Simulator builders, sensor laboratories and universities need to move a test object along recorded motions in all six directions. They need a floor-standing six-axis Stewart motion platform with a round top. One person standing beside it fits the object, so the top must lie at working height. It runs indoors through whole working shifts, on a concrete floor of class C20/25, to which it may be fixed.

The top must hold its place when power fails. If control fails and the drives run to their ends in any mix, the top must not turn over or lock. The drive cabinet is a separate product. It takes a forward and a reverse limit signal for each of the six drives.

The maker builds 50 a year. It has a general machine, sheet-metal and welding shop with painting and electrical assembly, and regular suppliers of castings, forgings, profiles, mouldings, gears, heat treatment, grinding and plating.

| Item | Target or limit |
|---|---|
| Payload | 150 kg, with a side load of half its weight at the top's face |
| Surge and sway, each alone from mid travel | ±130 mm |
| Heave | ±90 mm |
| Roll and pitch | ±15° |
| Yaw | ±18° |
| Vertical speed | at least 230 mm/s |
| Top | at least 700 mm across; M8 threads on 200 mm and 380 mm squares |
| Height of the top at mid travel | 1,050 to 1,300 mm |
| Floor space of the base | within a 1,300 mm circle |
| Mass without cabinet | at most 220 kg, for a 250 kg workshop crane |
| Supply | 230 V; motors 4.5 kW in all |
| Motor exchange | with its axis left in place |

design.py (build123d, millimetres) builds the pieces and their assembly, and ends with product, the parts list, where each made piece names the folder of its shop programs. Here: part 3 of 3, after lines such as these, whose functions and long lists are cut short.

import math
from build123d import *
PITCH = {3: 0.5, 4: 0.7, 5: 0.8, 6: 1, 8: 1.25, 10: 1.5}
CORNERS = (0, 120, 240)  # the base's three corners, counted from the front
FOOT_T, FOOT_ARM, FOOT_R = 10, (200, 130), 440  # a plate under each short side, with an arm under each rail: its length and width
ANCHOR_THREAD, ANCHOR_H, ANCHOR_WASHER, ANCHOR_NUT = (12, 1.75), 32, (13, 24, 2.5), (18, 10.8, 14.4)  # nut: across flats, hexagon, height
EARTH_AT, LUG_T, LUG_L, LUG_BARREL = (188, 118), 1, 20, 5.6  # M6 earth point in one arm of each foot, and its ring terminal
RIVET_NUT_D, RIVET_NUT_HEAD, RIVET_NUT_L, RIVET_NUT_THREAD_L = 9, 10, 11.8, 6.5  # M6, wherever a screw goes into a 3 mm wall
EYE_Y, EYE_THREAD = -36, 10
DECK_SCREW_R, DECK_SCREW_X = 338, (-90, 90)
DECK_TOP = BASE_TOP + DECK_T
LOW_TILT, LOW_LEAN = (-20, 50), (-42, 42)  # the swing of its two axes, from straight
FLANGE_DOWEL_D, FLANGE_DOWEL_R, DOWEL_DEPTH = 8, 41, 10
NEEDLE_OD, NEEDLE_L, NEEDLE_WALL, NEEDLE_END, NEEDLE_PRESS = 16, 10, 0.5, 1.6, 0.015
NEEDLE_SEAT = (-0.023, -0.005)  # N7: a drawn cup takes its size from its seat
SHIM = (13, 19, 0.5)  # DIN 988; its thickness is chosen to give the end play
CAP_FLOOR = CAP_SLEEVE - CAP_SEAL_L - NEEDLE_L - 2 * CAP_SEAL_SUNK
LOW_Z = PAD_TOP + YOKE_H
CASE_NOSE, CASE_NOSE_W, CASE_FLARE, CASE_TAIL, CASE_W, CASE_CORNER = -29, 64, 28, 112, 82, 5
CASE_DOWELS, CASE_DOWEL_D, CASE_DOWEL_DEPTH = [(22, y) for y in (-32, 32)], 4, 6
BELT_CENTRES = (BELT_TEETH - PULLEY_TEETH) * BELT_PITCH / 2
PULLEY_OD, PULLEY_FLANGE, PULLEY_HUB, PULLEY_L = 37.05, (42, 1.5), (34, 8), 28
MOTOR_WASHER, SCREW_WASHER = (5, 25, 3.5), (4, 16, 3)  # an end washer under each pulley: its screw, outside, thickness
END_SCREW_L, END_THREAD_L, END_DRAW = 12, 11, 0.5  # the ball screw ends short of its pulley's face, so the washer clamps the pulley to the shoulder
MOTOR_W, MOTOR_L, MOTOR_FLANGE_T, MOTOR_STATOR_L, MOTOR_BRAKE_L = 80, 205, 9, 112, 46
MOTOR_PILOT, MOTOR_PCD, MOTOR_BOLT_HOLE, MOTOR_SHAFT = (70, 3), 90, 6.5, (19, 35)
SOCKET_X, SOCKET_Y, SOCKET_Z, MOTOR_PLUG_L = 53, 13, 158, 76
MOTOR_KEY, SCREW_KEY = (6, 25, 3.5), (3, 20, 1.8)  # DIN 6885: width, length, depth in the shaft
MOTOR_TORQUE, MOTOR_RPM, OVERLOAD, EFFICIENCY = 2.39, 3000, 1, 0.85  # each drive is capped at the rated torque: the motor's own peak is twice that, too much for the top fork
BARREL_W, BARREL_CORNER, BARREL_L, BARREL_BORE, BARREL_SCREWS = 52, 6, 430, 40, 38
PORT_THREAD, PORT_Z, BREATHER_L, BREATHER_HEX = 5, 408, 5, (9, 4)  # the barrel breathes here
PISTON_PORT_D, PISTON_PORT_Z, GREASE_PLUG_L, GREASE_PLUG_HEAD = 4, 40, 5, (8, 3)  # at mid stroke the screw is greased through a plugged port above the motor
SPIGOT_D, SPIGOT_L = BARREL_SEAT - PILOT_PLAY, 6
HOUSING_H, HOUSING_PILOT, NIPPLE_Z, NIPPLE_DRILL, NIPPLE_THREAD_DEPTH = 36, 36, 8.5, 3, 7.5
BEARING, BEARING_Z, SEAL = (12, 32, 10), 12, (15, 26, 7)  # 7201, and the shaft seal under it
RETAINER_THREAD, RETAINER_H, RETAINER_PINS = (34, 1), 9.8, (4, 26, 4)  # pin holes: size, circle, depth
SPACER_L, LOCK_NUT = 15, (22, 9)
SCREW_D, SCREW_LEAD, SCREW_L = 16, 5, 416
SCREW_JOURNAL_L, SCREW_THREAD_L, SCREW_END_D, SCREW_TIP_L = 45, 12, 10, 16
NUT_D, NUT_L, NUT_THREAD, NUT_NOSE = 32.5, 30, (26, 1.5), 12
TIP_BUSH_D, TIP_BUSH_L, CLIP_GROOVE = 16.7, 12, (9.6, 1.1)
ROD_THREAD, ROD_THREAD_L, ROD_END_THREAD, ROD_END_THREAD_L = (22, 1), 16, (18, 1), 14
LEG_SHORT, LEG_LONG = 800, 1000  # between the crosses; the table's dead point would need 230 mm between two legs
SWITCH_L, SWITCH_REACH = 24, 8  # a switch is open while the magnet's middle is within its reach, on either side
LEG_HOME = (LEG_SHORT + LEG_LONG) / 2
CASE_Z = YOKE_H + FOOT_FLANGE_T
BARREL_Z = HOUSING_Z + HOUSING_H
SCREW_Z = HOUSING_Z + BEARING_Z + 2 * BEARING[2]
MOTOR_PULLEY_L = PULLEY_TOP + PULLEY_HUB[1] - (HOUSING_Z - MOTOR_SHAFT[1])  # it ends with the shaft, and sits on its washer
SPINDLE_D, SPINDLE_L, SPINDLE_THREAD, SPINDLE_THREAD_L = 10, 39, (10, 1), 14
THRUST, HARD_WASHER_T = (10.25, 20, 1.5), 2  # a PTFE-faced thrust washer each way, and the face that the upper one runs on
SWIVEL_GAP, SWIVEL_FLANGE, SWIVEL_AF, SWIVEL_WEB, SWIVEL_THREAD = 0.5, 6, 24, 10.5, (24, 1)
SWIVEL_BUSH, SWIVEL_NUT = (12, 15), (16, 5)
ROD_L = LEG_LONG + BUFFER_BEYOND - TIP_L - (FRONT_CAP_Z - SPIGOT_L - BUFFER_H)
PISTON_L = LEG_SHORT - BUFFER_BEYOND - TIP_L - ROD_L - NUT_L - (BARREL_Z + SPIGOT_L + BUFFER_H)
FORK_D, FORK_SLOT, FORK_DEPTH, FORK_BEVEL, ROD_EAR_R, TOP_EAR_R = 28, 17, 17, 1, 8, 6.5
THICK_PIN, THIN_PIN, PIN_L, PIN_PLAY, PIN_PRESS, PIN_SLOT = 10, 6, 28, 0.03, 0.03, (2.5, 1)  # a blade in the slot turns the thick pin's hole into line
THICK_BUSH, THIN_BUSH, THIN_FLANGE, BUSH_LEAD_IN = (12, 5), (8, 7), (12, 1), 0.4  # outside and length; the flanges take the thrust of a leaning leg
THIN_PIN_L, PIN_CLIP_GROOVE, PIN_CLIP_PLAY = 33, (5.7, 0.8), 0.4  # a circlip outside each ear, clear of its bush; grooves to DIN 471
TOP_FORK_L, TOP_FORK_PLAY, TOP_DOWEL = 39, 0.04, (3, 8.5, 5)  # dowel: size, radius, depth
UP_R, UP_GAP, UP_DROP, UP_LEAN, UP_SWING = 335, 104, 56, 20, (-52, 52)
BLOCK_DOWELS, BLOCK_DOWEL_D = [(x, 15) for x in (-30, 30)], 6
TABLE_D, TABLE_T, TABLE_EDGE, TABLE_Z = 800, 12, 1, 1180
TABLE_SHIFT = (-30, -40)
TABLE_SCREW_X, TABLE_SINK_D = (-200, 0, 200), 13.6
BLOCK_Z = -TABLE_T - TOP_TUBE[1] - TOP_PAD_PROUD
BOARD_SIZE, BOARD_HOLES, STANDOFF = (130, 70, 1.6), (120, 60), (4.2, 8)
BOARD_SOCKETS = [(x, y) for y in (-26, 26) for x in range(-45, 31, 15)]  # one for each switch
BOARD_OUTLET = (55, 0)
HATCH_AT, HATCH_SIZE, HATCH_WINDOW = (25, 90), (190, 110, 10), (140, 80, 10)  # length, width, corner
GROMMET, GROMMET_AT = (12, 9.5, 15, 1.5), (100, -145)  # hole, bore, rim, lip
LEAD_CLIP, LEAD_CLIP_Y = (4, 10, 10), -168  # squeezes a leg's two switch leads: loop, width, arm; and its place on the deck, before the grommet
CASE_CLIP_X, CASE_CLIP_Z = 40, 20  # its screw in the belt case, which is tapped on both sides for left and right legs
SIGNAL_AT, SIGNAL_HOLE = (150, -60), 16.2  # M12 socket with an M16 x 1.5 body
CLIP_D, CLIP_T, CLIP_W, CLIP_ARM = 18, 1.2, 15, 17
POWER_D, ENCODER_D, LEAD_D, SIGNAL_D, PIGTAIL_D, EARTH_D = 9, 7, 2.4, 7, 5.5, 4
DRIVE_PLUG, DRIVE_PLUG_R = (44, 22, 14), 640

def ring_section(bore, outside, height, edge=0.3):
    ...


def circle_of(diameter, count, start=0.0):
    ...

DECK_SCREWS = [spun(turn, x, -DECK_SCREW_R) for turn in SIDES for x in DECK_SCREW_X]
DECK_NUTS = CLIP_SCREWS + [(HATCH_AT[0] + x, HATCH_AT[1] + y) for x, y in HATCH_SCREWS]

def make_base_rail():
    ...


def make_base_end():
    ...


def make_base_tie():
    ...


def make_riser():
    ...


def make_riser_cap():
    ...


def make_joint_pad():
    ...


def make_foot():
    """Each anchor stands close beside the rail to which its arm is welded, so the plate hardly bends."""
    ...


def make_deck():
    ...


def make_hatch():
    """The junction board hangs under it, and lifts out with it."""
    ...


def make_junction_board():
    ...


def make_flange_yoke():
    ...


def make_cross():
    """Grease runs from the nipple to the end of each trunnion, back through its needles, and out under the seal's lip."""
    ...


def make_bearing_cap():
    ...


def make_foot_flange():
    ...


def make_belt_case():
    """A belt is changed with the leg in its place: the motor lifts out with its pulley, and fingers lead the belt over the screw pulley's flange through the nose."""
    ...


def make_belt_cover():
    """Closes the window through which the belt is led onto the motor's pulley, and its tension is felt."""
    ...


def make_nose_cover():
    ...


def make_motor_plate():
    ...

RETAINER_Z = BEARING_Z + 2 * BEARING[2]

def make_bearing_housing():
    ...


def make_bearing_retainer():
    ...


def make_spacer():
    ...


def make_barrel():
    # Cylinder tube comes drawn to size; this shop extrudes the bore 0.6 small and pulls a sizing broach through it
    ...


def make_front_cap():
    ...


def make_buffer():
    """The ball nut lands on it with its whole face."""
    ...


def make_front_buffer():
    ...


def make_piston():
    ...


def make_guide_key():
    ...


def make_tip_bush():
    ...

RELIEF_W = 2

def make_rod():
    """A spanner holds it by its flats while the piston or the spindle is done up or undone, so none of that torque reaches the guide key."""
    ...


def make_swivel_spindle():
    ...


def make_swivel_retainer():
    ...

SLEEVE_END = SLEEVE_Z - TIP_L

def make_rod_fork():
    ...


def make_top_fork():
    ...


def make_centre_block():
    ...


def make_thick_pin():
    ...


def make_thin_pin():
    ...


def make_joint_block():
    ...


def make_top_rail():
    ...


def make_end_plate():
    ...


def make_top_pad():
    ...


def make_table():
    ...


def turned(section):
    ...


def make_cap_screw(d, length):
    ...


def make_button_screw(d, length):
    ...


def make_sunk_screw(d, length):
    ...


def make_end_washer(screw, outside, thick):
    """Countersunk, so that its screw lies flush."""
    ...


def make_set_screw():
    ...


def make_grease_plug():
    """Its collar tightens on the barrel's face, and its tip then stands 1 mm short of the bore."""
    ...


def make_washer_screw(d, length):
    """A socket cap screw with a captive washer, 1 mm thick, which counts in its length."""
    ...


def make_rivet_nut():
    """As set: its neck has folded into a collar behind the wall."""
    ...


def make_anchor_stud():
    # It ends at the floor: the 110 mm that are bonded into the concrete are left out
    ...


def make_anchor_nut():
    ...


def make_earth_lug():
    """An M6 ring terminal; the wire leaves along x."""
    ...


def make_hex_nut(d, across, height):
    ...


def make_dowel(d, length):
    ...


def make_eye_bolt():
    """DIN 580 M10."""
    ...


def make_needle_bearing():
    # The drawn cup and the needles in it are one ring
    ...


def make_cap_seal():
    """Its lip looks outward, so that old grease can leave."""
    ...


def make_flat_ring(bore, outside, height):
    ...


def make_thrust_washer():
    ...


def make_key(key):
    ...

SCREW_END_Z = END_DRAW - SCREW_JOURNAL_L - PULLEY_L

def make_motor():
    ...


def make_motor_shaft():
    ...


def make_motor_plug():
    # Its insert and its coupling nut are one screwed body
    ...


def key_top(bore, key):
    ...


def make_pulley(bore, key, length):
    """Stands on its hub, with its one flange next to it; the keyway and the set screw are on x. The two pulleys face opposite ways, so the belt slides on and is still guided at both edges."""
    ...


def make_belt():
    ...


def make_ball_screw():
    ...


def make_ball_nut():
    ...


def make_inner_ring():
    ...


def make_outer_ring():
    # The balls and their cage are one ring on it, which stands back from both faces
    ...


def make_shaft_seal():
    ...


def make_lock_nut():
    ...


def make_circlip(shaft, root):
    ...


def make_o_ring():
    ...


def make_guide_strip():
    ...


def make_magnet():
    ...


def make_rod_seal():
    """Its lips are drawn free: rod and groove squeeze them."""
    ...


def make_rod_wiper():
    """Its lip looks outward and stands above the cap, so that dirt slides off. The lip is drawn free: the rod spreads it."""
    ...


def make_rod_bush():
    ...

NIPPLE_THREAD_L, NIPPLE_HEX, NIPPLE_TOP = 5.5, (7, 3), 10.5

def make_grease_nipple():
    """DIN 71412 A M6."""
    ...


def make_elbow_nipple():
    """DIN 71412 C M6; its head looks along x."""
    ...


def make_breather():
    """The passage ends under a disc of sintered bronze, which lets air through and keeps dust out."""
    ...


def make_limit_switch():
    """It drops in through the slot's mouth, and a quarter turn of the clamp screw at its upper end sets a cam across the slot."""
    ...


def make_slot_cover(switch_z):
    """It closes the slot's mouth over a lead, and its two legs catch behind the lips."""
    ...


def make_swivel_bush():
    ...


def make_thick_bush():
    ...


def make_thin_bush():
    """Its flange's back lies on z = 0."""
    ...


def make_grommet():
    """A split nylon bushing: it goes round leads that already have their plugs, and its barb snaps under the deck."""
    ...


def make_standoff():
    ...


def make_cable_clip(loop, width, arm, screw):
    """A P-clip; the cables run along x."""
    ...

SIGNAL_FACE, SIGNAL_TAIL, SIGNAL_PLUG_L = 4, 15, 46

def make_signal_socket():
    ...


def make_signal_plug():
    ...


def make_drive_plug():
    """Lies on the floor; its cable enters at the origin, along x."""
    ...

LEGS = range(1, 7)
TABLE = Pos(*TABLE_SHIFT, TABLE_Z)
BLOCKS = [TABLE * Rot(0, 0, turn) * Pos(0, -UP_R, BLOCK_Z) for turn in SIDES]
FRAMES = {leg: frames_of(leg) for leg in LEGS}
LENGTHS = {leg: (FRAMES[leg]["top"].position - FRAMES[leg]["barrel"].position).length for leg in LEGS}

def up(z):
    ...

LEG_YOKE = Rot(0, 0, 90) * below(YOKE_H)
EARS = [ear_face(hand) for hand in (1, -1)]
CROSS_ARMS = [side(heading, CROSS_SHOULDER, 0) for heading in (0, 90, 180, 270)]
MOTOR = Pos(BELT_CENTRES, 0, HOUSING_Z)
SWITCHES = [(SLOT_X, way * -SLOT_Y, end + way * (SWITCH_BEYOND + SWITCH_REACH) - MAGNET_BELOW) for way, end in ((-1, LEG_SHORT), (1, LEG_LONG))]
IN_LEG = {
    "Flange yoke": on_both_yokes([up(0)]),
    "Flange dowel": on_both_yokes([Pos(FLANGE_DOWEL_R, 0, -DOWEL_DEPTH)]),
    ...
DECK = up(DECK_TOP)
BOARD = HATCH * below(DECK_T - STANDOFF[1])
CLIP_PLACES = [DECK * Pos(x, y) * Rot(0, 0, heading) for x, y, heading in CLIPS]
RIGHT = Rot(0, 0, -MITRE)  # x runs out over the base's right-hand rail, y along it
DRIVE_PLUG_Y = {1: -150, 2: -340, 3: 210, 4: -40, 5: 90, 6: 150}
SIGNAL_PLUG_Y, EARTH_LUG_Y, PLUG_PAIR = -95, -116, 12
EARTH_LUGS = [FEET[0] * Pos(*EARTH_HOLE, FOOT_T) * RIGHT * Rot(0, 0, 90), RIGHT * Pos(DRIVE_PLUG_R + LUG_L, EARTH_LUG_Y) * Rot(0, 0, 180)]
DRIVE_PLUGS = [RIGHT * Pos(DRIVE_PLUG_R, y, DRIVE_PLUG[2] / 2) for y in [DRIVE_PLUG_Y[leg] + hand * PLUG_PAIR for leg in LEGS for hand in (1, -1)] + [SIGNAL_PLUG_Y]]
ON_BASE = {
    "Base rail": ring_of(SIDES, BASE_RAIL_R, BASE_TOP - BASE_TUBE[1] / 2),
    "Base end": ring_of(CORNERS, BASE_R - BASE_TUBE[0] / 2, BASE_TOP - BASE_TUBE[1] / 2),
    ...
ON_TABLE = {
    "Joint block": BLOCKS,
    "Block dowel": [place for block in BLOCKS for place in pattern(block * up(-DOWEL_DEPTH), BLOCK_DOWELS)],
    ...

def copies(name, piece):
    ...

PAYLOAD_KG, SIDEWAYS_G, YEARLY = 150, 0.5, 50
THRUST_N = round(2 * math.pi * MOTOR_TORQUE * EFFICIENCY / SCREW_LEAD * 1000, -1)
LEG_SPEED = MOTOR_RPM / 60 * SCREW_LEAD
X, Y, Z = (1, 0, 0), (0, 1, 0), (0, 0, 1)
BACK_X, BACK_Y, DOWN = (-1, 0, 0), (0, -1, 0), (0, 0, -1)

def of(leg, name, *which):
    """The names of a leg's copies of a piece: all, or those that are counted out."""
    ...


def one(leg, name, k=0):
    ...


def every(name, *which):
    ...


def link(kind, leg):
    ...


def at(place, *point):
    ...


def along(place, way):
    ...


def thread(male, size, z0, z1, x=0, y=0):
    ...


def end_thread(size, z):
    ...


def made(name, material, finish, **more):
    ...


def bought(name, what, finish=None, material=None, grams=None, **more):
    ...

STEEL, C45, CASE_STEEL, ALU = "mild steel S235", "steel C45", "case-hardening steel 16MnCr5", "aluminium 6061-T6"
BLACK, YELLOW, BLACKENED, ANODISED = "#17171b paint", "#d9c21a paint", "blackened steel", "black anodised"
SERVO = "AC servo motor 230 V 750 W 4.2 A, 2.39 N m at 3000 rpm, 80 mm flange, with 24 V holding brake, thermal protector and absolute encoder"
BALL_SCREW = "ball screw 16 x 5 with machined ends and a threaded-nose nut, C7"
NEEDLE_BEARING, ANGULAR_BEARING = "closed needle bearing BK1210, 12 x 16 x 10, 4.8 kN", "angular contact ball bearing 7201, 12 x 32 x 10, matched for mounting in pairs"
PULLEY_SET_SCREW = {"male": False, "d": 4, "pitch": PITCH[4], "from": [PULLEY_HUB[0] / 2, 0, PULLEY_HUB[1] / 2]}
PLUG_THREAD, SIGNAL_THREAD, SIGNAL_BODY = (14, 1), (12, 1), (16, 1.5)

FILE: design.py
PIECES = {name: entry for piece in (
    *[made(name, STEEL, BLACK) for name in ("Base rail", "Base end", "Base tie", "Foot", "Riser", "Riser cap", "Joint pad", "Deck", "Hatch")],
    *[made(name, STEEL, YELLOW) for name in ("Top rail", "End plate", "Top pad")],
    *[made(name, ALU, ANODISED) for name in ("Belt case", "Belt cover", "Nose cover", "Motor plate", "Front cap")],
    made("Table", ALU, "#d9d6e2 paint"),
    made("Junction board", "FR4", "green plastic"),
    made("Flange yoke", "ductile iron", BLACK),
    made("Bearing cap", C45, BLACKENED),
    made("Cross", CASE_STEEL, "steel"),
    made("Foot flange", ALU, "dark grey anodised"),
    made("Bearing housing", ALU, ANODISED, threads=[thread(False, RETAINER_THREAD, HOUSING_H + SPIGOT_L, RETAINER_Z - 1)]),
    made("Bearing retainer", C45, BLACKENED, threads=[thread(True, RETAINER_THREAD, 0, RETAINER_H)]),
    made("Spacer", "alloy steel 42CrMo4", BLACKENED),
    made("Barrel", "aluminium 6063-T6", "aluminium"),
    *[made(name, "TPU", "#c8922a plastic") for name in ("Buffer", "Front buffer")],
    made("Piston", ALU, "aluminium", threads=[thread(False, NUT_THREAD, 0, NUT_NOSE + 2), thread(False, ROD_THREAD, PISTON_L, PISTON_L - ROD_THREAD_L - 2)]),
    made("Guide key", "acetal (POM)", "white plastic"),
    made("Tip bush", "acetal (POM)", "white plastic"),
    made("Rod", C45, "chrome", threads=[thread(True, ROD_THREAD, -ROD_THREAD_L, -RELIEF_W), thread(False, ROD_END_THREAD, ROD_L, ROD_L - ROD_END_THREAD_L - 2)]),
    made("Swivel spindle", "alloy steel 42CrMo4", "nickel",
         threads=[thread(True, ROD_END_THREAD, -ROD_END_THREAD_L, -RELIEF_W), thread(True, SPINDLE_THREAD, SPINDLE_L, SPINDLE_L - SPINDLE_THREAD_L)]),
    made("Swivel retainer", C45, "nickel", threads=[thread(True, SWIVEL_THREAD, SWIVEL_WEB, RELIEF_W)]),
    made("Rod fork", "alloy steel 42CrMo4", "nickel", threads=[thread(False, SWIVEL_THREAD, SLEEVE_END, SLEEVE_END + SWIVEL_WEB + 2)]),
    made("Top fork", "alloy steel 42CrMo4", "nickel"),
    made("Centre block", "alloy steel 42CrMo4", "nickel"),
    *[made(name, CASE_STEEL, "steel") for name in ("Thick pin", "Thin pin")],
    made("Joint block", C45, BLACKENED),
    *[bought(name, what, BLACKENED) for name, what in {
        "Deck screw": "ISO7380 M6x16", "Board screw": "ISO4762 M3x6", "Nose screw": "ISO7380 M4x10",
        "Cap screw": "ISO4762 M4x12", "Foot screw": "ISO4762 M5x70", "Case screw": "ISO4762 M5x70", "Tie screw": "ISO4762 M6x60",
        "Front screw": "ISO4762 M6x40", "Fork screw": "ISO4762 M8x20", "Block screw": "ISO4762 M8x25", "Set screw": "ISO4026 M4x5"}.items()],
    bought("Flange screw", "ISO4762 M8x25", "zinc steel"),
    *[bought(name, what) for name, what in {
        "Table screw": "ISO10642 M6x25", "Motor end screw": "ISO10642 M5x12", "Pulley screw": "ISO10642 M4x12", "Swivel nut": "ISO4035 M10x1",
        "Flange dowel": "ISO2338 8x20", "Case dowel": "ISO2338 4x12", "Fork dowel": "ISO2338 3x10", "Block dowel": "ISO2338 6x20",
        "Standoff": "STANDOFF M3x8", "O-ring": "ORING 42x1.5"}.items()],
    bought("Eye bolt", "eye bolt DIN580 M10, 230 kg, steel C15E, zinc-plated", "zinc steel", "steel", 93, threads=[thread(True, (EYE_THREAD, PITCH[EYE_THREAD]), 0, -17)]),
    bought("Anchor stud", "resin-bonded floor anchor M12 for reversing loads, set 110 deep, 10 kN in concrete C20/25", "zinc steel", "steel", 28, threads=[thread(True, ANCHOR_THREAD, 0, ANCHOR_H)]),
    bought("Anchor washer", "ISO7089 M12", "zinc steel"),
    bought("Anchor nut", "ISO7040 M12", "zinc steel"),
    bought("Grommet", "split nylon snap-in grommet for a 12 mm hole in a 3 mm panel", "black plastic", "PA6", 0.5, flexible=True),
    bought("Breather", "flat breather M5 with a sintered bronze disc", BLACKENED, "brass", 2.7, threads=[thread(True, (PORT_THREAD, PITCH[PORT_THREAD]), 0, -BREATHER_L)]),
    bought("Grease plug", "collared screw plug M5 x 5 with a hexagon socket and a captive sealing ring", BLACKENED, "steel", 1.8,
           threads=[thread(True, (PORT_THREAD, PITCH[PORT_THREAD]), 0, -GREASE_PLUG_L)]),
    bought("Cable clip", "nylon P-clip 18 x 15", "black plastic", "PA6", 2),
    bought("Lead clip", "nylon P-clip 4 mm, 10 wide, M4, black", "black plastic", "PA6", 0.55, flexible=True),
    bought("Clip screw", "socket cap screw M4 x 10 with a captive washer, class 8.8", BLACKENED, "steel", 2.2, threads=[thread(True, (4, PITCH[4]), 0, -9)]),
    *[bought(name, "cover strip for a 4 mm C-slot, cut to length", "light grey plastic", "TPE", grams) for name, grams in (("Short slot cover", 0.6), ("Long slot cover", 1.9))],
    *[bought(name, "countersunk steel rivet nut M6 for a 9 mm hole in a 3 mm wall, as set", "zinc steel", "steel", 3.4, set=True,
             threads=[thread(False, (6, PITCH[6]), RIVET_NUT_THREAD_L - RIVET_NUT_L, -RIVET_NUT_L)]) for name in ("Deck nut", "Table nut")],
    bought("Motor screw", "socket cap screw M5 x 20 with a captive washer, class 8.8", "zinc steel", "steel", 5, threads=[thread(True, (5, PITCH[5]), 0, -19)]),
    bought("Earth screw", "socket cap screw M6 x 10 with a captive toothed washer, class 8.8", "zinc steel", "steel", 6, threads=[thread(True, (6, PITCH[6]), 0, -9)]),
    bought("Earth lug", "bare crimp ring terminal M6, 4 mm2", "tin", "copper", 2),
    bought("Signal socket", "M12 panel socket, 17 poles, A-coded, 30 V 1.5 A, M16 x 1.5 body", "nickel", "brass", 18,
           threads=[thread(True, SIGNAL_BODY, 0, -SIGNAL_TAIL), thread(False, SIGNAL_THREAD, SIGNAL_FACE, -5)]),
    bought("Socket nut", "panel nut M16 x 1.5", "nickel", "brass", 2.6, threads=[thread(False, SIGNAL_BODY, 0, 2.8)]),
    bought("Signal plug", "M12 cable plug, 17 poles, A-coded, 30 V 1.5 A", "black plastic", "PA6", 22, threads=[thread(True, SIGNAL_THREAD, 0, -8)]),
    bought("Drive plug", "keyed cable plug for a servo drive, 250 V 15 A", "black plastic", "PA6", 18),
    *[bought(name, what, "grey plastic", "PA6", 38, threads=[thread(True, PLUG_THREAD, 8, 0)]) for name, what in {
        "Power plug": "keyed circular motor plug, 6 poles, 250 V 15 A, IP65", "Encoder plug": "keyed circular encoder plug, 7 poles, 30 V 2 A, IP65"}.items()],
    bought("Needle bearing", NEEDLE_BEARING, "steel", "bearing steel 100Cr6", 5.2),
    bought("Cap seal", "lip seal for drawn cups, G 12 x 16 x 3", "black rubber", "rubber NBR", 0.5),
    bought("Shim", "shim ring 13 x 19 x 0.5, steel, DIN 988", "steel", "steel", 0.6),
    bought("Cross nipple", "grease nipple M6, DIN 71412 C, 90 degrees", "zinc steel", "steel", 8.3, threads=[thread(True, (6, PITCH[6]), 0, -NIPPLE_THREAD_L)]),
    bought("Thrust washer", "PTFE-bronze thrust washer 12 x 24 x 1.5, steel-backed", "phosphor bronze", "bronze", 3.8),
    bought("Servo motor", SERVO, "#141416 paint", "aluminium", 2650,
           threads=[thread(False, PLUG_THREAD, SOCKET_Z, SOCKET_Z + 10, SOCKET_X, hand * SOCKET_Y) for hand in (1, -1)]),
    bought("Motor shaft", SERVO, "steel", "steel", 750, threads=[end_thread(MOTOR_WASHER[0], -MOTOR_SHAFT[1])]),
    bought("Motor end washer", "countersunk shaft-end washer 25 x 3.5 for an M5 screw", BLACKENED, "steel", 12),
    bought("Pulley washer", "countersunk shaft-end washer 16 x 3 for an M4 screw", BLACKENED, "steel", 4),
    bought("Motor key", "parallel key DIN 6885 A 6 x 6 x 25", "steel", C45, 6.7),
    bought("Screw key", "parallel key DIN 6885 A 3 x 3 x 20", "steel", C45, 1.4),
    bought("Motor pulley", "timing pulley HTD 5M, 24 teeth, one flange, for a 15 mm belt, bore 19 with keyway", "aluminium", "aluminium", 52,
           threads=[PULLEY_SET_SCREW | {"to": [key_top(MOTOR_SHAFT[0], MOTOR_KEY), 0, PULLEY_HUB[1] / 2]}]),
    bought("Screw pulley", "timing pulley HTD 5M, 24 teeth, one flange, for a 15 mm belt, bore 10 with keyway", "aluminium", "aluminium", 68,
           threads=[PULLEY_SET_SCREW | {"to": [key_top(SCREW_END_D, SCREW_KEY), 0, PULLEY_HUB[1] / 2]}]),
    bought("Belt", "timing belt HTD 260-5M-15", "black rubber", "rubber", 14, flexible=True),
    bought("Ball screw", BALL_SCREW, "steel", "steel", 690,
           threads=[thread(True, (BEARING[0], 1), -SCREW_JOURNAL_L, SCREW_THREAD_L - SCREW_JOURNAL_L), end_thread(SCREW_WASHER[0], SCREW_END_Z)]),
    bought("Ball nut", BALL_SCREW, "steel", "steel", 170, threads=[thread(True, NUT_THREAD, NUT_NOSE, 0)]),
    bought("Bearing outer ring", ANGULAR_BEARING, "steel", "steel", 25),
    bought("Bearing inner ring", ANGULAR_BEARING, "steel", "steel", 12),
    bought("Shaft seal", "rotary shaft seal 15 x 26 x 7, type A, nbr", "black rubber", "rubber NBR", 5.5),
    bought("Lock nut", "slotted lock nut KMK 1, M12 x 1, with its locking insert", BLACKENED, "steel", 17, threads=[thread(False, (BEARING[0], 1), 0, LOCK_NUT[1])]),
    bought("Circlip", "shaft circlip DIN 471 10 x 1, groove 9.6 x 1.1", BLACKENED, "spring steel", 0.4, flexible=True),
    bought("Rod seal", "NBR lip ring for a 25 mm rod, 25 x 33 x 5", "black rubber", "rubber NBR", 1.8),
    bought("Rod wiper", "NBR snap-in rod wiper 25 x 33 x 4/7", "black rubber", "rubber NBR", 2.1),
    bought("Rod bush", "sintered bronze bush 25 x 32 x 35, oil-soaked, ISO 2795", "phosphor bronze", "sintered bronze", 72),
    bought("Grease nipple", "grease nipple M6, DIN 71412 A, straight", "zinc steel", "steel", 3.1, threads=[thread(True, (6, PITCH[6]), 0, -NIPPLE_THREAD_L)]),
    bought("Ring magnet", "rubber-bonded ferrite strip 10 x 3, magnetised across its width, cut to length", "dark grey plastic", "rubber NBR", 12),
    bought("Guide strip", "PTFE-bronze guide strip 9.5 x 2.5, cut to length", "brown plastic", "PTFE", 8.5, flexible=True),
    bought("Limit switch", "drop-in reed limit switch for a 4 mm C-slot, normally closed, 30 V 0.1 A, with its clamp screw", "black plastic", "PA6", 1),
    bought("Swivel washer", "PTFE-bronze thrust washer 10 x 20 x 1.5, steel-backed", "phosphor bronze", "bronze", 2.7),
    bought("Hard washer", "hardened and ground washer 10 x 20 x 2", "steel", "bearing steel 100Cr6", 3.6),
    bought("Swivel bush", "wrapped composite bush 10 x 12 x 15", "steel", "steel", 3.9),
    bought("Thick bush", "wrapped composite bush 10 x 12 x 5, PTFE-lined, 140 MPa swinging", "steel", "steel", 1.3),
    bought("Thin bush", "flanged composite bush 6 x 8 x 7, flange 12, PTFE-lined, 140 MPa swinging", "steel", "steel", 1.6),
    bought("Pin circlip", "shaft circlip DIN 471 6 x 0.7, groove 5.7 x 0.8", BLACKENED, "spring steel", 0.14, flexible=True),
) for name, entry in piece.items()}

BODIES = {"base": [], "table": [copy for name in ON_TABLE for copy in every(name)]}
for leg in LEGS:
    for name, places in IN_LEG.items():
        for (kind, _, _), copy in zip(places, of(leg, name)):
            BODIES.setdefault(link(kind, leg), []).append(copy)

JOINS = [["Hatch-1", standoff, "press"] for standoff in every("Standoff")] + [["Deck-1", grommet, "snap"] for grommet in every("Grommet")]
# The rivet nuts are set after painting
NUT_WALLS = [rail for rail in every("Base rail") for _ in DECK_SCREW_X] + every("Deck") * len(DECK_NUTS) + [rail for rail in every("Top rail") for _ in TABLE_SCREW_X]
JOINS += [[nut, wall, "stake"] for wall, nut in zip(NUT_WALLS, every("Deck nut") + every("Table nut"))]
# Both frames are too large for the mill. Their pads are faced first, the base's in one set-up with their pilot recesses and dowel holes, and clamped face down on one flat jig
# while the frame is welded to them and cools; the other holes are then drilled from that jig, and the controller is given the measured places of the joints
for k in range(3):
    rails, top_rails = every("Base rail", k, (k + 2) % 3), every("Top rail", k, (k + 1) % 3)
    JOINS += [[every(name)[k], rail, "weld"] for name in ("Base end", "Base tie", "Riser", "Foot") for rail in rails]
    JOINS += [[every("Riser")[k], other, "weld"] for other in every("Base end", k) + every("Joint pad", k) + every("Riser cap", 2 * k, 2 * k + 1)]
    JOINS += [[every(name)[k], rail, "weld"] for name in ("End plate", "Top pad") for rail in top_rails]
    JOINS += [[every("Foot")[k], every("Base end")[k], "weld"], [every("Top pad")[k], every("End plate")[k], "weld"]]
    JOINS += [[every("Joint block")[k], dowel, "press"] for dowel in every("Block dowel", 2 * k, 2 * k + 1)]
for leg in LEGS:
    JOINS += [[ring, cap, "press"] for name in ("Needle bearing", "Cap seal") for ring, cap in zip(of(leg, name), of(leg, "Bearing cap"))]
    JOINS += [[bush, one(leg, fork), "press"] for name, fork in (("Thick bush", "Rod fork"), ("Thin bush", "Top fork")) for bush in of(leg, name)]
    JOINS += [[dowel, one(leg, "Motor plate"), "press"] for dowel in of(leg, "Case dowel")]
    JOINS += [[one(leg, "Flange dowel"), every("Joint pad")[(leg - 1) // 2], "press"], [one(leg, "Flange dowel", 1), one(leg, "Foot flange"), "press"]]
    JOINS += [[one(leg, inner), one(leg, outer), "press"] for inner, outer in (
        ("Rod bush", "Front cap"), ("Rod seal", "Front cap"), ("Shaft seal", "Bearing housing"), ("Swivel bush", "Swivel retainer"), ("Thin pin", "Centre block"), ("Fork dowel", "Top fork"))]
    # Medium thread-locker, which a spanner undoes. The screws have it too, but only these four threads are listed
    JOINS += [[one(leg, inner), one(leg, outer), "glue"] for inner, outer in (
        ("Bearing retainer", "Bearing housing"), ("Rod", "Piston"), ("Swivel spindle", "Rod"), ("Swivel retainer", "Rod fork"))]
    # A PTFE-faced washer must slide on its face and not on its steel back, so its back is bonded; the shim under it is bonded with it
    JOINS += [[ring, seat, "glue"] for shim, washer in zip(of(leg, "Shim"), of(leg, "Thrust washer")) for ring, seat in ((shim, one(leg, "Cross")), (washer, shim))]
    JOINS += [[washer, one(leg, "Swivel retainer"), "glue"] for washer in of(leg, "Swivel washer")]
    JOINS += [[one(leg, "Ring magnet"), one(leg, "Piston"), "glue"]]  # the strip would spring out of its groove
    JOINS += [[switch, one(leg, "Barrel"), "clamp"] for switch in of(leg, "Limit switch")]
    JOINS += [[one(leg, seat), one(leg, soft), "snap"] for seat, soft in (("Front cap", "Rod wiper"), ("Barrel", "Short slot cover"), ("Barrel", "Long slot cover"))]


def hinge(name, leg, parent, child, place, axis, swing=None):
    joint = {"name": f"{name} {leg}", "type": "hinge", "on": link(parent, leg), "moves": link(child, leg), "at": at(place, 0, 0, 0), "axis": along(place, axis)}
    return joint | ({"range": swing} if swing else {})


def swing_left(swing, straight, now, axis):
    """What remains of a cross's swing either way, from the angle at which it stands."""
    angle = Plane(straight).z_dir.get_signed_angle(Plane(now).z_dir, Vector(along(now, axis)))
    return [round(end - angle, 1) for end in swing]


# From its home at mid stroke, one axis at a time, the controller takes the table 150 mm each way, 105 up and down, 17 degrees in roll and pitch and 20 in yaw.
# The legs' buffers are the only stops that it needs. With any mix of legs pressed into them, even at the motors' uncapped peak thrust, the crosses stay within their ranges,
# and the table turns 71 degrees at most, short of its dead point at 90; the rated load then puts 1.4 kN in a leg
JOINTS, LOOPS, COUPLES, DRIVES = [], [], [], []
for leg in LEGS:
    frame = FRAMES[leg]
    JOINTS += [
        hinge("lower tilt", leg, "base", "cross", frame["cross"], Y, swing_left(LOW_TILT, frame["seat"], frame["cross"], Y)),
        hinge("lower lean", leg, "cross", "barrel", frame["barrel"], X, swing_left(LOW_LEAN, frame["cross"], frame["barrel"], X)),
        hinge("leg", leg, "barrel", "rod", frame["barrel"], Z, [round(end - LENGTHS[leg], 1) for end in (LEG_SHORT, LEG_LONG)]) | {"type": "slide"},
        hinge("screw", leg, "barrel", "screw", frame["barrel"] * up(SCREW_Z), Z),
        hinge("rotor", leg, "barrel", "rotor", frame["barrel"] * MOTOR, Z),
        hinge("swivel", leg, "rod", "fork", frame["tip"], Z),
        hinge("upper lean", leg, "fork", "knuckle", frame["knuckle"], X, swing_left(UP_SWING, frame["fork"], frame["knuckle"], X)),
    ]
    thin_pin = hinge("upper tilt", leg, "knuckle", "table", frame["top"], Y, swing_left(UP_SWING, frame["knuckle"], frame["top"], Y))
    if leg == 1:
        JOINTS.append(thin_pin)
    else:  # the thin pin closes the loop in both ears of the top fork
        LOOPS += [{"between": [thin_pin["on"], "table"], "at": at(frame["top"], 0, hand * (FORK_SLOT + PIN_L) / 4, 0), "axis": thin_pin["axis"]} for hand in (1, -1)]
    COUPLES += [
        {"follows": f"screw {leg}", "drive": f"leg {leg}", "ratio": -360 / SCREW_LEAD, "between": [one(leg, "Ball screw"), one(leg, "Ball nut")], "unit": True},
        {"follows": f"rotor {leg}", "drive": f"screw {leg}", "between": [one(leg, "Motor pulley"), one(leg, "Screw pulley")], "belt": one(leg, "Belt")},
    ]
    DRIVES.append({"joint": f"leg {leg}", "by": [one(leg, "Servo motor"), one(leg, "Motor shaft")], "rated": THRUST_N, "peak": OVERLOAD * THRUST_N, "speed": LEG_SPEED, "brake": True})


def put(names, place=None, way=None, travel=None):
    """One step of the assembly: the pieces come from way, in the axes of place."""
    return {"put": names} | ({"from": along(place, way), "travel": travel} if way else {})


def through_slot(names, place, way):
    """A bush is lowered between the ears, and pressed outward into the seat on which it is placed; way is where it is lowered from."""
    return {"put": names, "path": [along(place, (0, 0, -THIN_BUSH[1])), [round(FORK_D * c, 4) for c in way]]}


def group(name, *steps):
    return {"group": name, "steps": list(steps)}


def bearing_caps(leg, yoke, place):
    """The two caps of a yoke, each with its needle bearing and seal, slide onto the cross from the sides."""
    steps = []
    for k, ear in enumerate(EARS, 2 * yoke):
        name, face = f"cap {leg}.{k + 1}", place * ear
        steps += [group(name, put(of(leg, "Bearing cap", k)), put(of(leg, "Needle bearing", k), face, DOWN, 20), put(of(leg, "Cap seal", k), face, DOWN, 10)),
                  put([f"@{name}"], face, Z, 30), put(of(leg, "Cap screw", 3 * k, 3 * k + 1, 3 * k + 2), face, Z, 15)]
    return steps


def upper_joint_steps(leg):
    """The upper joint is bushed and pinned on the bench press, and is never taken apart on the machine."""
    frame = FRAMES[leg]

    def bushes(name, way):
        return [through_slot(of(leg, name, k), frame[axes] * place, along(frame[axes], way)) for k, (_, axes, place) in enumerate(IN_LEG[name])]

    return [
        put(of(leg, "Rod fork")), *bushes("Thick bush", Z), put(of(leg, "Centre block"), frame["fork"], Z, 20), put(of(leg, "Thick pin"), frame["knuckle"], X, 30),
        group(f"top fork {leg}", put(of(leg, "Top fork")), *bushes("Thin bush", DOWN), put(of(leg, "Fork dowel"), frame["top"], Z, 10)),
        put([f"@top fork {leg}"], frame["top"], Z, 20), put(of(leg, "Thin pin"), frame["top"], Y, 35),
        *[put(of(leg, "Pin circlip", k), frame["knuckle"], way, 5) for k, way in enumerate((Y, BACK_Y))],
    ]


def leg_steps(leg):
    """A cylinder is built from its bearing housing outward, then gets its drive and both joints."""
    frame = FRAMES[leg]
    axes = frame["barrel"]

    def fit(name, way, travel, *which, place=axes):
        return put(of(leg, name, *which), place, way, travel)

    def pair(first, second, k, travel):
        return put(of(leg, first, k) + of(leg, second, k), axes, Z, travel)

    return [
        put(of(leg, "Bearing housing")), fit("Shaft seal", DOWN, 15), fit("Grease nipple", Y, 10),
        pair("Bearing outer ring", "Bearing inner ring", 0, 35), pair("Bearing outer ring", "Bearing inner ring", 1, 25), fit("Bearing retainer", Z, 15),
        fit("O-ring", Z, 10, 0), fit("Buffer", Z, 10), pair("Ball screw", "Ball nut", 0, 100), fit("Spacer", DOWN, 45), fit("Lock nut", DOWN, 45),
        fit("Tip bush", Z, 20), fit("Circlip", Z, 10), fit("Piston", Z, 300), fit("Set screw", BACK_Y, 10, 2),
        put(of(leg, "Guide strip") + of(leg, "Ring magnet")) | {"in_place": "wound"}, fit("Guide key", BACK_X, 10), fit("Rod", Z, 250), fit("Barrel", Z, 700),
        fit("Motor plate", DOWN, 50), fit("Tie screw", DOWN, 65), fit("Limit switch", Z, 270), fit("Short slot cover", X, 10), fit("Long slot cover", X, 10),
        fit("Breather", Y, 10), fit("Grease plug", X, 10), fit("Front buffer", Z, 270),
        group(f"front cap {leg}", put(of(leg, "Front cap")), fit("Rod bush", DOWN, 40), fit("Rod seal", Z, 20), fit("Rod wiper", Z, 10), fit("O-ring", DOWN, 10, 1)),
        put([f"@front cap {leg}"], axes, Z, 270), fit("Front screw", Z, 45),
        group(f"motor {leg}", put(of(leg, "Servo motor") + of(leg, "Motor shaft")), fit("Motor key", X, 10), fit("Motor pulley", DOWN, 35),
              fit("Motor end washer", DOWN, 10), fit("Motor end screw", DOWN, 15), fit("Set screw", X, 10, 0)),
        put([f"@motor {leg}"], axes, Z, 45), fit("Screw key", X, 6), fit("Belt", DOWN, 35), fit("Screw pulley", DOWN, 35),
        fit("Pulley washer", DOWN, 10), fit("Pulley screw", DOWN, 15), fit("Set screw", X, 12, 1),
        fit("Motor screw", Z, 22),  # with the motor drawn back until the belt is tight
        fit("Case dowel", DOWN, 10), fit("Belt case", DOWN, 45), fit("Belt cover", DOWN, 10), fit("Case screw", DOWN, 75), fit("Nose cover", BACK_X, 10), fit("Nose screw", BACK_X, 12),
        fit("Lead clip", Z, 10, 0, place=frame["case clip"]), fit("Clip screw", Z, 12, 0, place=frame["case clip"]),
        fit("Foot flange", DOWN, 10), fit("Foot screw", DOWN, 75), fit("Flange dowel", DOWN, 15, 1), fit("Flange yoke", DOWN, 15, 1), fit("Flange screw", DOWN, 30, 4, 5, 6, 7),
        group(f"cross {leg}", put(of(leg, "Cross")), fit("Cross nipple", Z, 10, place=frame["cross"]),
              *[fit(ring, Z, 15, k, place=frame["cross"] * arm) for ring in ("Shim", "Thrust washer") for k, arm in enumerate(CROSS_ARMS)]),
        put([f"@cross {leg}"], axes, DOWN, 50), *bearing_caps(leg, 1, axes * LEG_YOKE),
        group(f"swivel {leg}", put(of(leg, "Swivel retainer")), fit("Swivel bush", Z, 20), fit("Swivel washer", DOWN, 10, 0), fit("Swivel washer", Z, 10, 1)),
        fit("Swivel spindle", Z, 20), put([f"@swivel {leg}"], axes, Z, 35), fit("Hard washer", Z, 20), fit("Swivel nut", Z, 15, 0), fit("Swivel nut", Z, 10, 1),
        group(f"upper joint {leg}", *upper_joint_steps(leg)), put([f"@upper joint {leg}"], axes, Z, 30), fit("Power plug", DOWN, 12), fit("Encoder plug", DOWN, 12),
    ]


def lower(name, travel, *which, way=Z):
    return put(every(name, *which), Location(), way, travel)


def pair_steps(k):
    """Two finished legs are screwed to their block on the bench, and the block is then screwed under the top frame; a leg comes off the same way."""
    steps = [put(every("Joint block", k)), put(every("Block dowel", 2 * k, 2 * k + 1), BLOCKS[k], Z, 15)]
    for leg in (2 * k + 1, (2 * k + 3) % 6 + 1):
        top = FRAMES[leg]["top"]
        steps += [group(f"cylinder {leg}", *leg_steps(leg)), put([f"@cylinder {leg}"], top, DOWN, 20), put(of(leg, "Fork screw"), top, Z, 35)]
    return [group(f"pair {k + 1}", *steps), put([f"@pair {k + 1}"], BLOCKS[k], DOWN, 40), lower("Block screw", 50, *range(4 * k, 4 * k + 4))]


ORDER = [
    group("base frame", put(every("Foot")), lower("Base end", 100), *[lower("Base rail", 100, k) for k in range(3)], lower("Base tie", 80), lower("Riser", 20),
          *[put(every("Riser cap", k), cap, Z, 10) for k, cap in enumerate(ON_BASE["Riser cap"])], lower("Joint pad", 20), lower("Eye bolt", 25)),
    put(every("Anchor stud")), put(["@base frame"], DECK, Z, 40), lower("Anchor washer", 25), lower("Anchor nut", 25),
    lower("Earth lug", 10, 0), lower("Earth screw", 12), lower("Deck nut", 15, *range(len(DECK_SCREWS))),
    group("deck", put(every("Deck")), put(every("Deck nut")[len(DECK_SCREWS):], DECK, Z, 15), lower("Grommet", 10), lower("Signal socket", 20), lower("Socket nut", 15, way=DOWN)),
    group("hatch", put(every("Hatch")), lower("Standoff", 12), lower("Junction board", 10, way=DOWN), lower("Board screw", 10, way=DOWN)),
    put(["@deck"], DECK, Z, 40), put(["@hatch"], DECK, Z, 30), lower("Cable clip", 10), lower("Deck screw", 20), lower("Signal plug", 15),
]
for leg in LEGS:
    seat = FRAMES[leg]["seat"]
    ORDER += [put(of(leg, "Flange dowel", 0), seat, Z, 15), put(of(leg, "Flange yoke", 0), seat, Z, 15), put(of(leg, "Flange screw", 0, 1, 2, 3), seat, Z, 30),
              put(of(leg, "Lead clip", 1), DECK, Z, 10), put(of(leg, "Clip screw", 1), DECK, Z, 12)]
# The top frame stands in a stand with its legs hanging from it; it is lowered until the crosses lie in the base's yokes, and held there until the caps are in
ORDER += [
    group("top frame", put(every("Top pad")), *[lower("Top rail", 50, k) for k in range(3)], *[put(every("End plate", k), plate, Z, 10) for k, plate in enumerate(ON_TABLE["End plate"])],
          lower("Table nut", 15), *[step for k in range(3) for step in pair_steps(k)]),
    put(["@top frame"], TABLE, Z, 100), *[step for leg in LEGS for step in bearing_caps(leg, 0, FRAMES[leg]["seat"])],
    lower("Table", 20), lower("Table screw", 30), lower("Drive plug", 20), lower("Earth lug", 10, 1),
]

LEG_SPAN = math.dist(tuple(FRAMES[1]["top"].position - Vector(TABLE_SHIFT))[:2], tuple(FRAMES[1]["barrel"].position)[:2])
HOME_Z = LOW_Z + math.sqrt(LEG_HOME ** 2 - LEG_SPAN ** 2) + UP_DROP - BLOCK_Z


def leg_moves(surge=0, sway=0, heave=0, roll=0, pitch=0, yaw=0):
    """What the controller works out: the travel of each leg that brings the table from where it is drawn to a pose about its home."""
    move = Pos(surge, sway, HOME_Z + heave) * Rot(roll, pitch, yaw) * TABLE.inverse()
    return {f"leg {leg}": round(((move * frame["top"]).position - frame["barrel"].position).length - LENGTHS[leg], 1) for leg, frame in FRAMES.items()}


SHOW = [leg_moves(heave=-105), leg_moves(sway=40, roll=15), leg_moves(surge=40, pitch=12, yaw=15), leg_moves(*TABLE_SHIFT, TABLE_Z - HOME_Z)]

# Wiring. The drives and the controller stand beside the platform, and their cables end at the plugs that go into them.
# 230 V AC, behind the controller's 32 A breaker: each drive feeds one motor through its orange power cable, 4 x 1.5 mm2: 4.2 A at the torque cap, with earth to the motor's frame.
# The base has its own earth lead, 4 mm2, from a foot to the controller's earth bar; the deck is bonded to it by its screws, on masked seats
# 24 V DC, 4 A, from the controller: each drive's brake output lifts its motor's brake (0.5 A) through two more cores of the power cable.
# 5 V DC, 0.2 A, from each drive: the motor's encoder, through the thinner, shielded orange cable.
# 24 V DC, 0.1 A: the black signal cable feeds the junction board and its 200 mA fuse, through the M12 socket and its 14-core pigtail. Each limit switch lights a lamp there while it is closed,
# and has a core of its own to its drive's forward or reverse limit input: an open switch stops all legs, and its own can still back off.
# The stop button at the controller opens the drives' contactor and drops the brakes.
ORANGE, PAIR_GAP, LYING = "#f07a36 plastic", 4.3, DECK_TOP + POWER_D / 2 + 1
BOARD_LEGS = (5, 6, 3, 2, 1, 4)  # the legs, in the order of their sockets
BARREL_GAP = (BARREL_W + 2 * BELT_CENTRES - MOTOR_W) / 4  # midway between barrel and motor
PLUG_H = 7  # a plug on the board
LEAD_BEND = 9  # into the grommet
BIGHT = [(20, -370, 135), (-35, -335, 20), (-40, -230, 55)]  # 400 mm of lead hang between two clips that are never more than 335 mm apart
SLACK_D, SLACK_AT, SLACK_HEIGHTS = 120, 525, (65, 30, 12, 7, 7, 7, 7)  # a loose turn of motor cable on the floor: across, out from the middle, and its heights on the way round


def station(body, place, point, way=None):
    return body, Vector(at(place, *point)), way and Vector(along(place, way))


def free(*points, place=Location()):
    return [station("base", place, point) for point in points]


def clipped(k):
    return station("base", CLIP_PLACES[k], (0, 0, CLIP_D / 2 + CLIP_T), X)


def slack_turn(leg, hand):
    """The two motors next to the drives have no clip on the deck; a turn on the floor gives their cables the length for the leg's whole swing."""
    turn = circle_of(SLACK_D, len(SLACK_HEIGHTS) - 1, -90)
    return free(*[(SLACK_AT + x, DRIVE_PLUG_Y[leg] + hand * (y + SLACK_D / 2), z) for (x, y), z in zip(turn + turn[:1], SLACK_HEIGHTS)], place=RIGHT)


def smooth(stations):
    """A station that has no direction of its own takes the mean of the way in and the way out."""
    chords = [(after[1] - before[1]).normalized() for before, after in zip(stations, stations[1:])]
    return [(body, point, way or (chords[k - 1] + chords[k]).normalized()) for k, (body, point, way) in enumerate(stations)]


def cable(d, finish, stations):
    return {"d": d, "finish": finish, "through": [[body, [round(c, 2) for c in point], [round(c, 4) for c in way]] for body, point, way in smooth(stations)]}


# The way of each motor's two cables, from under its plugs to the floor
ROUTES = {
    1: free((232, -368, 305), (295, -368, 215)) + slack_turn(1, -1),
    2: free((-240, -365, 305), (-283, -335, 210), (-343, -195, 185), (-335, -20, 140), (-265, 70, 104)) + [clipped(0), clipped(1)]
    + free((205, -200, LYING), (218, -330, LYING + 1), (213, -415, LYING + 2), (222, -485, 50), (280, -555, 9)),
    3: free((180, 380, 290), (125, 385, 180), (150, 320, 125), (200, 205, LYING), (255, 85, LYING)) + [clipped(3)] + free((390, 150, 140), (510, 215, 90), place=RIGHT),
    4: free((428, -5, 290), (415, -90, 195)) + free((440, 10, 120), place=RIGHT) + slack_turn(4, 1),
    5: free((-430, 0, 280), (-385, 50, 180), (-270, 165, 115), (-165, 245, LYING + 1)) + [clipped(2)] + free((60, 265, LYING), (150, 185, LYING), (220, 50, LYING), (228, -60, LYING)) + [clipped(5)]
    + free((390, 35, 118), (510, 85, 55), place=RIGHT),
    6: free((-200, 364, 300), (-175, 372, 165), (-90, 385, LYING), (60, 380, LYING), (140, 305, LYING), (180, 200, LYING), (238, 65, LYING), (252, -25, LYING)) + [clipped(4)]
    + free((390, 95, 135), (510, 155, 75), place=RIGHT),
}


def motor_cables(leg):
    """The power and the encoder cable leave their plugs and run side by side."""
    outlet = FRAMES[leg]["barrel"] * MOTOR * Pos(SOCKET_X, 0, SOCKET_Z - MOTOR_PLUG_L)
    middle = smooth([station(link("barrel", leg), outlet, (0, 0, 0), DOWN), *ROUTES[leg], station("base", RIGHT, (DRIVE_PLUG_R, DRIVE_PLUG_Y[leg], DRIVE_PLUG[2] / 2), X)])
    across, power, encoder = Vector(along(outlet, Y)), [], []
    for k, (body, point, way) in enumerate(middle):
        level = way.cross(Vector(Z)) if point.Z < LOW_Z else across - way * across.dot(way)
        across = level.normalized() * math.copysign(1, level.dot(across))
        gap = {0: SOCKET_Y, len(middle) - 1: PLUG_PAIR}.get(k, PAIR_GAP)
        power.append((body, point + across * gap, way))
        encoder.append((body, point - across * gap, way))
    return [cable(POWER_D, ORANGE, power), cable(ENCODER_D, ORANGE, encoder)]


def switch_lead(leg, k):
    """Down its slot, out between barrel and motor to the clip on the belt case, in a slack bight to the clip on the deck, and in a loop under it that lets the hatch lift out."""
    barrel, body, inward = FRAMES[leg]["barrel"], link("barrel", leg), 1 if leg % 2 else -1
    x, y, z = SWITCHES[k]
    out = BARREL_Z + y * inward
    beside, loop = math.copysign(LEAD_D / 2, y * inward), LEAD_CLIP[0] / 2 + CLIP_T
    case = barrel * Pos(CASE_CLIP_X + LEAD_CLIP[2] + beside, inward * (CASE_W / 2 + loop), CASE_Z + CASE_CLIP_Z)
    deck = Rot(0, 0, CORNERS[(leg - 1) // 2]) * Pos(inward * (GROMMET_AT[0] + beside), 0, DECK_TOP + loop)
    socket = BOARD * Pos(*BOARD_SOCKETS[2 * BOARD_LEGS.index(leg) + k], BOARD_SIZE[2])
    return cable(LEAD_D, "black rubber", [
        station(body, barrel, (x, y, z - SWITCH_L / 2), DOWN), station(body, barrel, (x, y, out + 35), DOWN), station(body, barrel, (BARREL_GAP, y, out + 10), DOWN),
        station(body, barrel, (BARREL_GAP, y + 15 * inward, out - 5), (0, inward, 0)), station(body, barrel, (BARREL_GAP + 4 + 2 * beside, 45 * inward, out - 25)),
        *[station(body, case, (0, 0, end * LEAD_CLIP[1]), DOWN) for end in (1, -1)], *free(*[(inward * across, back + 2 * beside, high + 2 * beside) for across, back, high in BIGHT], place=deck),
        *[station("base", deck, (0, along_deck, 0), Y) for along_deck in (LEAD_CLIP_Y - LEAD_CLIP[1], GROMMET_AT[1] + 2 - LEAD_BEND)],
        station("base", deck, (0, GROMMET_AT[1] + 2, -LEAD_BEND), DOWN), station("base", deck, (0, GROMMET_AT[1] + 2, -60), DOWN),
        station("base", socket, (0, 0, PLUG_H + 45), DOWN), station("base", socket, (0, 0, 0), DOWN)])


SIGNAL = DECK * Pos(*SIGNAL_AT)

CABLES = [run for leg in LEGS for run in (*motor_cables(leg), switch_lead(leg, 0), switch_lead(leg, 1))] + [
    cable(PIGTAIL_D, "grey plastic", [station("base", BOARD, (*BOARD_OUTLET, BOARD_SIZE[2]), Z), station("base", BOARD, (*BOARD_OUTLET, BOARD_SIZE[2] + PLUG_H), Z),
                                     *free(((HATCH_AT[0] + BOARD_OUTLET[0] + SIGNAL_AT[0]) / 2, (HATCH_AT[1] + SIGNAL_AT[1]) / 2, 15)), station("base", SIGNAL, (0, 0, -SIGNAL_TAIL), Z)]),
    cable(SIGNAL_D, "black rubber", [station("base", SIGNAL, (0, 0, SIGNAL_FACE + SIGNAL_PLUG_L), Z), *free((230, -10, 195), (400, -65, 125), (530, -90, 15), place=RIGHT),
                                     station("base", DRIVE_PLUGS[-1], (0, 0, 0), X)]),
    cable(EARTH_D, "#8fae2e plastic", [station("base", EARTH_LUGS[0], (LUG_L, 0, LUG_BARREL / 2), X), station("base", EARTH_LUGS[0], (65, -35, EARTH_D / 2 - FOOT_T), BACK_Y),
                                       station("base", EARTH_LUGS[1], (LUG_L, 0, LUG_BARREL / 2), BACK_X)]),
]

if __name__ == "__main__":
    assembly = Compound(children=[
        *copies("Base rail", make_base_rail()),  # Base rail
        *copies("Base end", make_base_end()),  # Base end
        *copies("Base tie", make_base_tie()),  # Base tie
        *copies("Foot", make_foot()),  # Foot
        *copies("Anchor stud", make_anchor_stud()),  # Anchor stud
        *copies("Anchor washer", turned(ring_section(*ANCHOR_WASHER))),  # Anchor washer
        *copies("Anchor nut", make_anchor_nut()),  # Anchor nut
        *copies("Earth lug", make_earth_lug()),  # Earth lug
        *copies("Earth screw", make_washer_screw(6, 10)),  # Earth screw
        *copies("Riser", make_riser()),  # Riser
        *copies("Riser cap", make_riser_cap()),  # Riser cap
        *copies("Joint pad", make_joint_pad()),  # Joint pad
        *copies("Eye bolt", make_eye_bolt()),  # Eye bolt
        *copies("Deck", make_deck()),  # Deck
        *copies("Hatch", make_hatch()),  # Hatch
        *copies("Deck nut", make_rivet_nut()),  # Deck nut
        *copies("Deck screw", make_button_screw(6, 16)),  # Deck screw
        *copies("Grommet", make_grommet()),  # Grommet
        *copies("Standoff", make_standoff()),  # Standoff
        *copies("Junction board", make_junction_board()),  # Junction board
        *copies("Board screw", make_cap_screw(3, 6)),  # Board screw
        *copies("Signal socket", make_signal_socket()),  # Signal socket
        *copies("Socket nut", make_hex_nut(16, 19, 2.8)),  # Socket nut
        *copies("Signal plug", make_signal_plug()),  # Signal plug
        *copies("Cable clip", make_cable_clip(CLIP_D, CLIP_W, CLIP_ARM, 6)),  # Cable clip
        *copies("Lead clip", make_cable_clip(*LEAD_CLIP, 4)),  # Lead clip
        *copies("Clip screw", make_washer_screw(4, 10)),  # Clip screw
        *copies("Drive plug", make_drive_plug()),  # Drive plug
        *copies("Flange yoke", make_flange_yoke()),  # Flange yoke
        *copies("Flange dowel", make_dowel(FLANGE_DOWEL_D, 2 * DOWEL_DEPTH)),  # Flange dowel
        *copies("Flange screw", make_cap_screw(8, 25)),  # Flange screw
        *copies("Bearing cap", make_bearing_cap()),  # Bearing cap
        *copies("Cap screw", make_cap_screw(4, 12)),  # Cap screw
        *copies("Needle bearing", make_needle_bearing()),  # Needle bearing
        *copies("Cap seal", make_cap_seal()),  # Cap seal
        *copies("Cross", make_cross()),  # Cross
        *copies("Cross nipple", make_elbow_nipple()),  # Cross nipple
        *copies("Shim", make_flat_ring(*SHIM)),  # Shim
        *copies("Thrust washer", make_thrust_washer()),  # Thrust washer
        *copies("Foot flange", make_foot_flange()),  # Foot flange
        *copies("Foot screw", make_cap_screw(5, 70)),  # Foot screw
        *copies("Belt case", make_belt_case()),  # Belt case
        *copies("Belt cover", make_belt_cover()),  # Belt cover
        *copies("Nose cover", make_nose_cover()),  # Nose cover
        *copies("Nose screw", make_button_screw(4, 10)),  # Nose screw
        *copies("Case screw", make_cap_screw(5, 70)),  # Case screw
        *copies("Case dowel", make_dowel(CASE_DOWEL_D, 2 * CASE_DOWEL_DEPTH)),  # Case dowel
        *copies("Motor plate", make_motor_plate()),  # Motor plate
        *copies("Tie screw", make_cap_screw(6, 60)),  # Tie screw
        *copies("Servo motor", make_motor()),  # Servo motor
        *copies("Motor shaft", make_motor_shaft()),  # Motor shaft
        *copies("Motor screw", make_washer_screw(5, 20)),  # Motor screw
        *copies("Power plug", make_motor_plug()),  # Power plug
        *copies("Encoder plug", make_motor_plug()),  # Encoder plug
        *copies("Motor key", make_key(MOTOR_KEY)),  # Motor key
        *copies("Motor pulley", make_pulley(MOTOR_SHAFT[0], MOTOR_KEY, MOTOR_PULLEY_L)),  # Motor pulley
        *copies("Motor end washer", make_end_washer(*MOTOR_WASHER)),  # Motor end washer
        *copies("Motor end screw", make_sunk_screw(MOTOR_WASHER[0], END_SCREW_L)),  # Motor end screw
        *copies("Screw key", make_key(SCREW_KEY)),  # Screw key
        *copies("Screw pulley", make_pulley(SCREW_END_D, SCREW_KEY, PULLEY_L)),  # Screw pulley
        *copies("Pulley washer", make_end_washer(*SCREW_WASHER)),  # Pulley washer
        *copies("Pulley screw", make_sunk_screw(SCREW_WASHER[0], END_SCREW_L)),  # Pulley screw
        *copies("Set screw", make_set_screw()),  # Set screw
        *copies("Belt", make_belt()),  # Belt
        *copies("Bearing housing", make_bearing_housing()),  # Bearing housing
        *copies("Grease nipple", make_grease_nipple()),  # Grease nipple
        *copies("Shaft seal", make_shaft_seal()),  # Shaft seal
        *copies("Bearing outer ring", make_outer_ring()),  # Bearing outer ring
        *copies("Bearing inner ring", make_inner_ring()),  # Bearing inner ring
        *copies("Bearing retainer", make_bearing_retainer()),  # Bearing retainer
        *copies("Spacer", make_spacer()),  # Spacer
        *copies("Lock nut", make_lock_nut()),  # Lock nut
        *copies("Ball screw", make_ball_screw()),  # Ball screw
        *copies("Tip bush", make_tip_bush()),  # Tip bush
        *copies("Circlip", make_circlip(SCREW_END_D, CLIP_GROOVE[0])),  # Circlip
        *copies("Barrel", make_barrel()),  # Barrel
        *copies("Breather", make_breather()),  # Breather
        *copies("Grease plug", make_grease_plug()),  # Grease plug
        *copies("Limit switch", make_limit_switch()),  # Limit switch
        *copies("Short slot cover", make_slot_cover(SWITCHES[0][2])),  # Short slot cover
        *copies("Long slot cover", make_slot_cover(SWITCHES[1][2])),  # Long slot cover
        *copies("O-ring", make_o_ring()),  # O-ring
        *copies("Buffer", make_buffer()),  # Buffer
        *copies("Front buffer", make_front_buffer()),  # Front buffer
        *copies("Front cap", make_front_cap()),  # Front cap
        *copies("Front screw", make_cap_screw(6, 40)),  # Front screw
        *copies("Rod bush", make_rod_bush()),  # Rod bush
        *copies("Rod seal", make_rod_seal()),  # Rod seal
        *copies("Rod wiper", make_rod_wiper()),  # Rod wiper
        *copies("Ball nut", make_ball_nut()),  # Ball nut
        *copies("Piston", make_piston()),  # Piston
        *copies("Ring magnet", make_magnet()),  # Ring magnet
        *copies("Guide strip", make_guide_strip()),  # Guide strip
        *copies("Guide key", make_guide_key()),  # Guide key
        *copies("Rod", make_rod()),  # Rod
        *copies("Swivel spindle", make_swivel_spindle()),  # Swivel spindle
        *copies("Swivel washer", turned(ring_section(*THRUST))),  # Swivel washer
        *copies("Hard washer", turned(ring_section(*THRUST[:2], HARD_WASHER_T))),  # Hard washer
        *copies("Swivel nut", make_hex_nut(SPINDLE_THREAD[0], *SWIVEL_NUT)),  # Swivel nut
        *copies("Swivel retainer", make_swivel_retainer()),  # Swivel retainer
        *copies("Swivel bush", make_swivel_bush()),  # Swivel bush
        *copies("Rod fork", make_rod_fork()),  # Rod fork
        *copies("Thick bush", make_thick_bush()),  # Thick bush
        *copies("Centre block", make_centre_block()),  # Centre block
        *copies("Thick pin", make_thick_pin()),  # Thick pin
        *copies("Thin pin", make_thin_pin()),  # Thin pin
        *copies("Pin circlip", make_circlip(THIN_PIN, PIN_CLIP_GROOVE[0])),  # Pin circlip
        *copies("Top fork", make_top_fork()),  # Top fork
        *copies("Thin bush", make_thin_bush()),  # Thin bush
        *copies("Fork dowel", make_dowel(TOP_DOWEL[0], 2 * TOP_DOWEL[2])),  # Fork dowel
        *copies("Fork screw", make_cap_screw(8, 20)),  # Fork screw
        *copies("Joint block", make_joint_block()),  # Joint block
        *copies("Block dowel", make_dowel(BLOCK_DOWEL_D, 2 * DOWEL_DEPTH)),  # Block dowel
        *copies("Block screw", make_cap_screw(8, 25)),  # Block screw
        *copies("Top pad", make_top_pad()),  # Top pad
        *copies("Top rail", make_top_rail()),  # Top rail
        *copies("End plate", make_end_plate()),  # End plate
        *copies("Table nut", make_rivet_nut()),  # Table nut
        *copies("Table", make_table()),  # Table
        *copies("Table screw", make_sunk_screw(6, 25)),  # Table screw
    ])

    product = {
        "name": "Six-axis Stewart motion platform",
        "yearly": YEARLY,
        "pieces": PIECES,
        "bodies": BODIES,
        "joins": JOINS,
        "joints": JOINTS,
        "loops": LOOPS,
        "couples": COUPLES,
        "drives": DRIVES,
        "tools": [{"on": "Table-1", "at": at(TABLE, 0, 0, 0), "payload_kg": PAYLOAD_KG}],
        "carries": [{"on": ["Table-1"], "newtons": round(PAYLOAD_KG * 9.81)}],
        "tolerances": {"Bearing cap": {"features": [{"at": [0, 0, round(-CAP_FLOOR - NEEDLE_L / 2, 2)], "size": [round(limit + NEEDLE_PRESS, 3) for limit in NEEDLE_SEAT]}]}},
        "cables": CABLES,
        "order": ORDER,
        "show": [{"move": move, "seconds": 1.5} for move in SHOW],
        "spec": {"grams": 165000, "volts": 230, "watts": 6 * 750,
                 "loads": [{"on": "Table-1", "newtons": round(PAYLOAD_KG * 9.81 * SIDEWAYS_G), "way": list(X), "at": at(TABLE, 0, 0, 0)}]},
    }
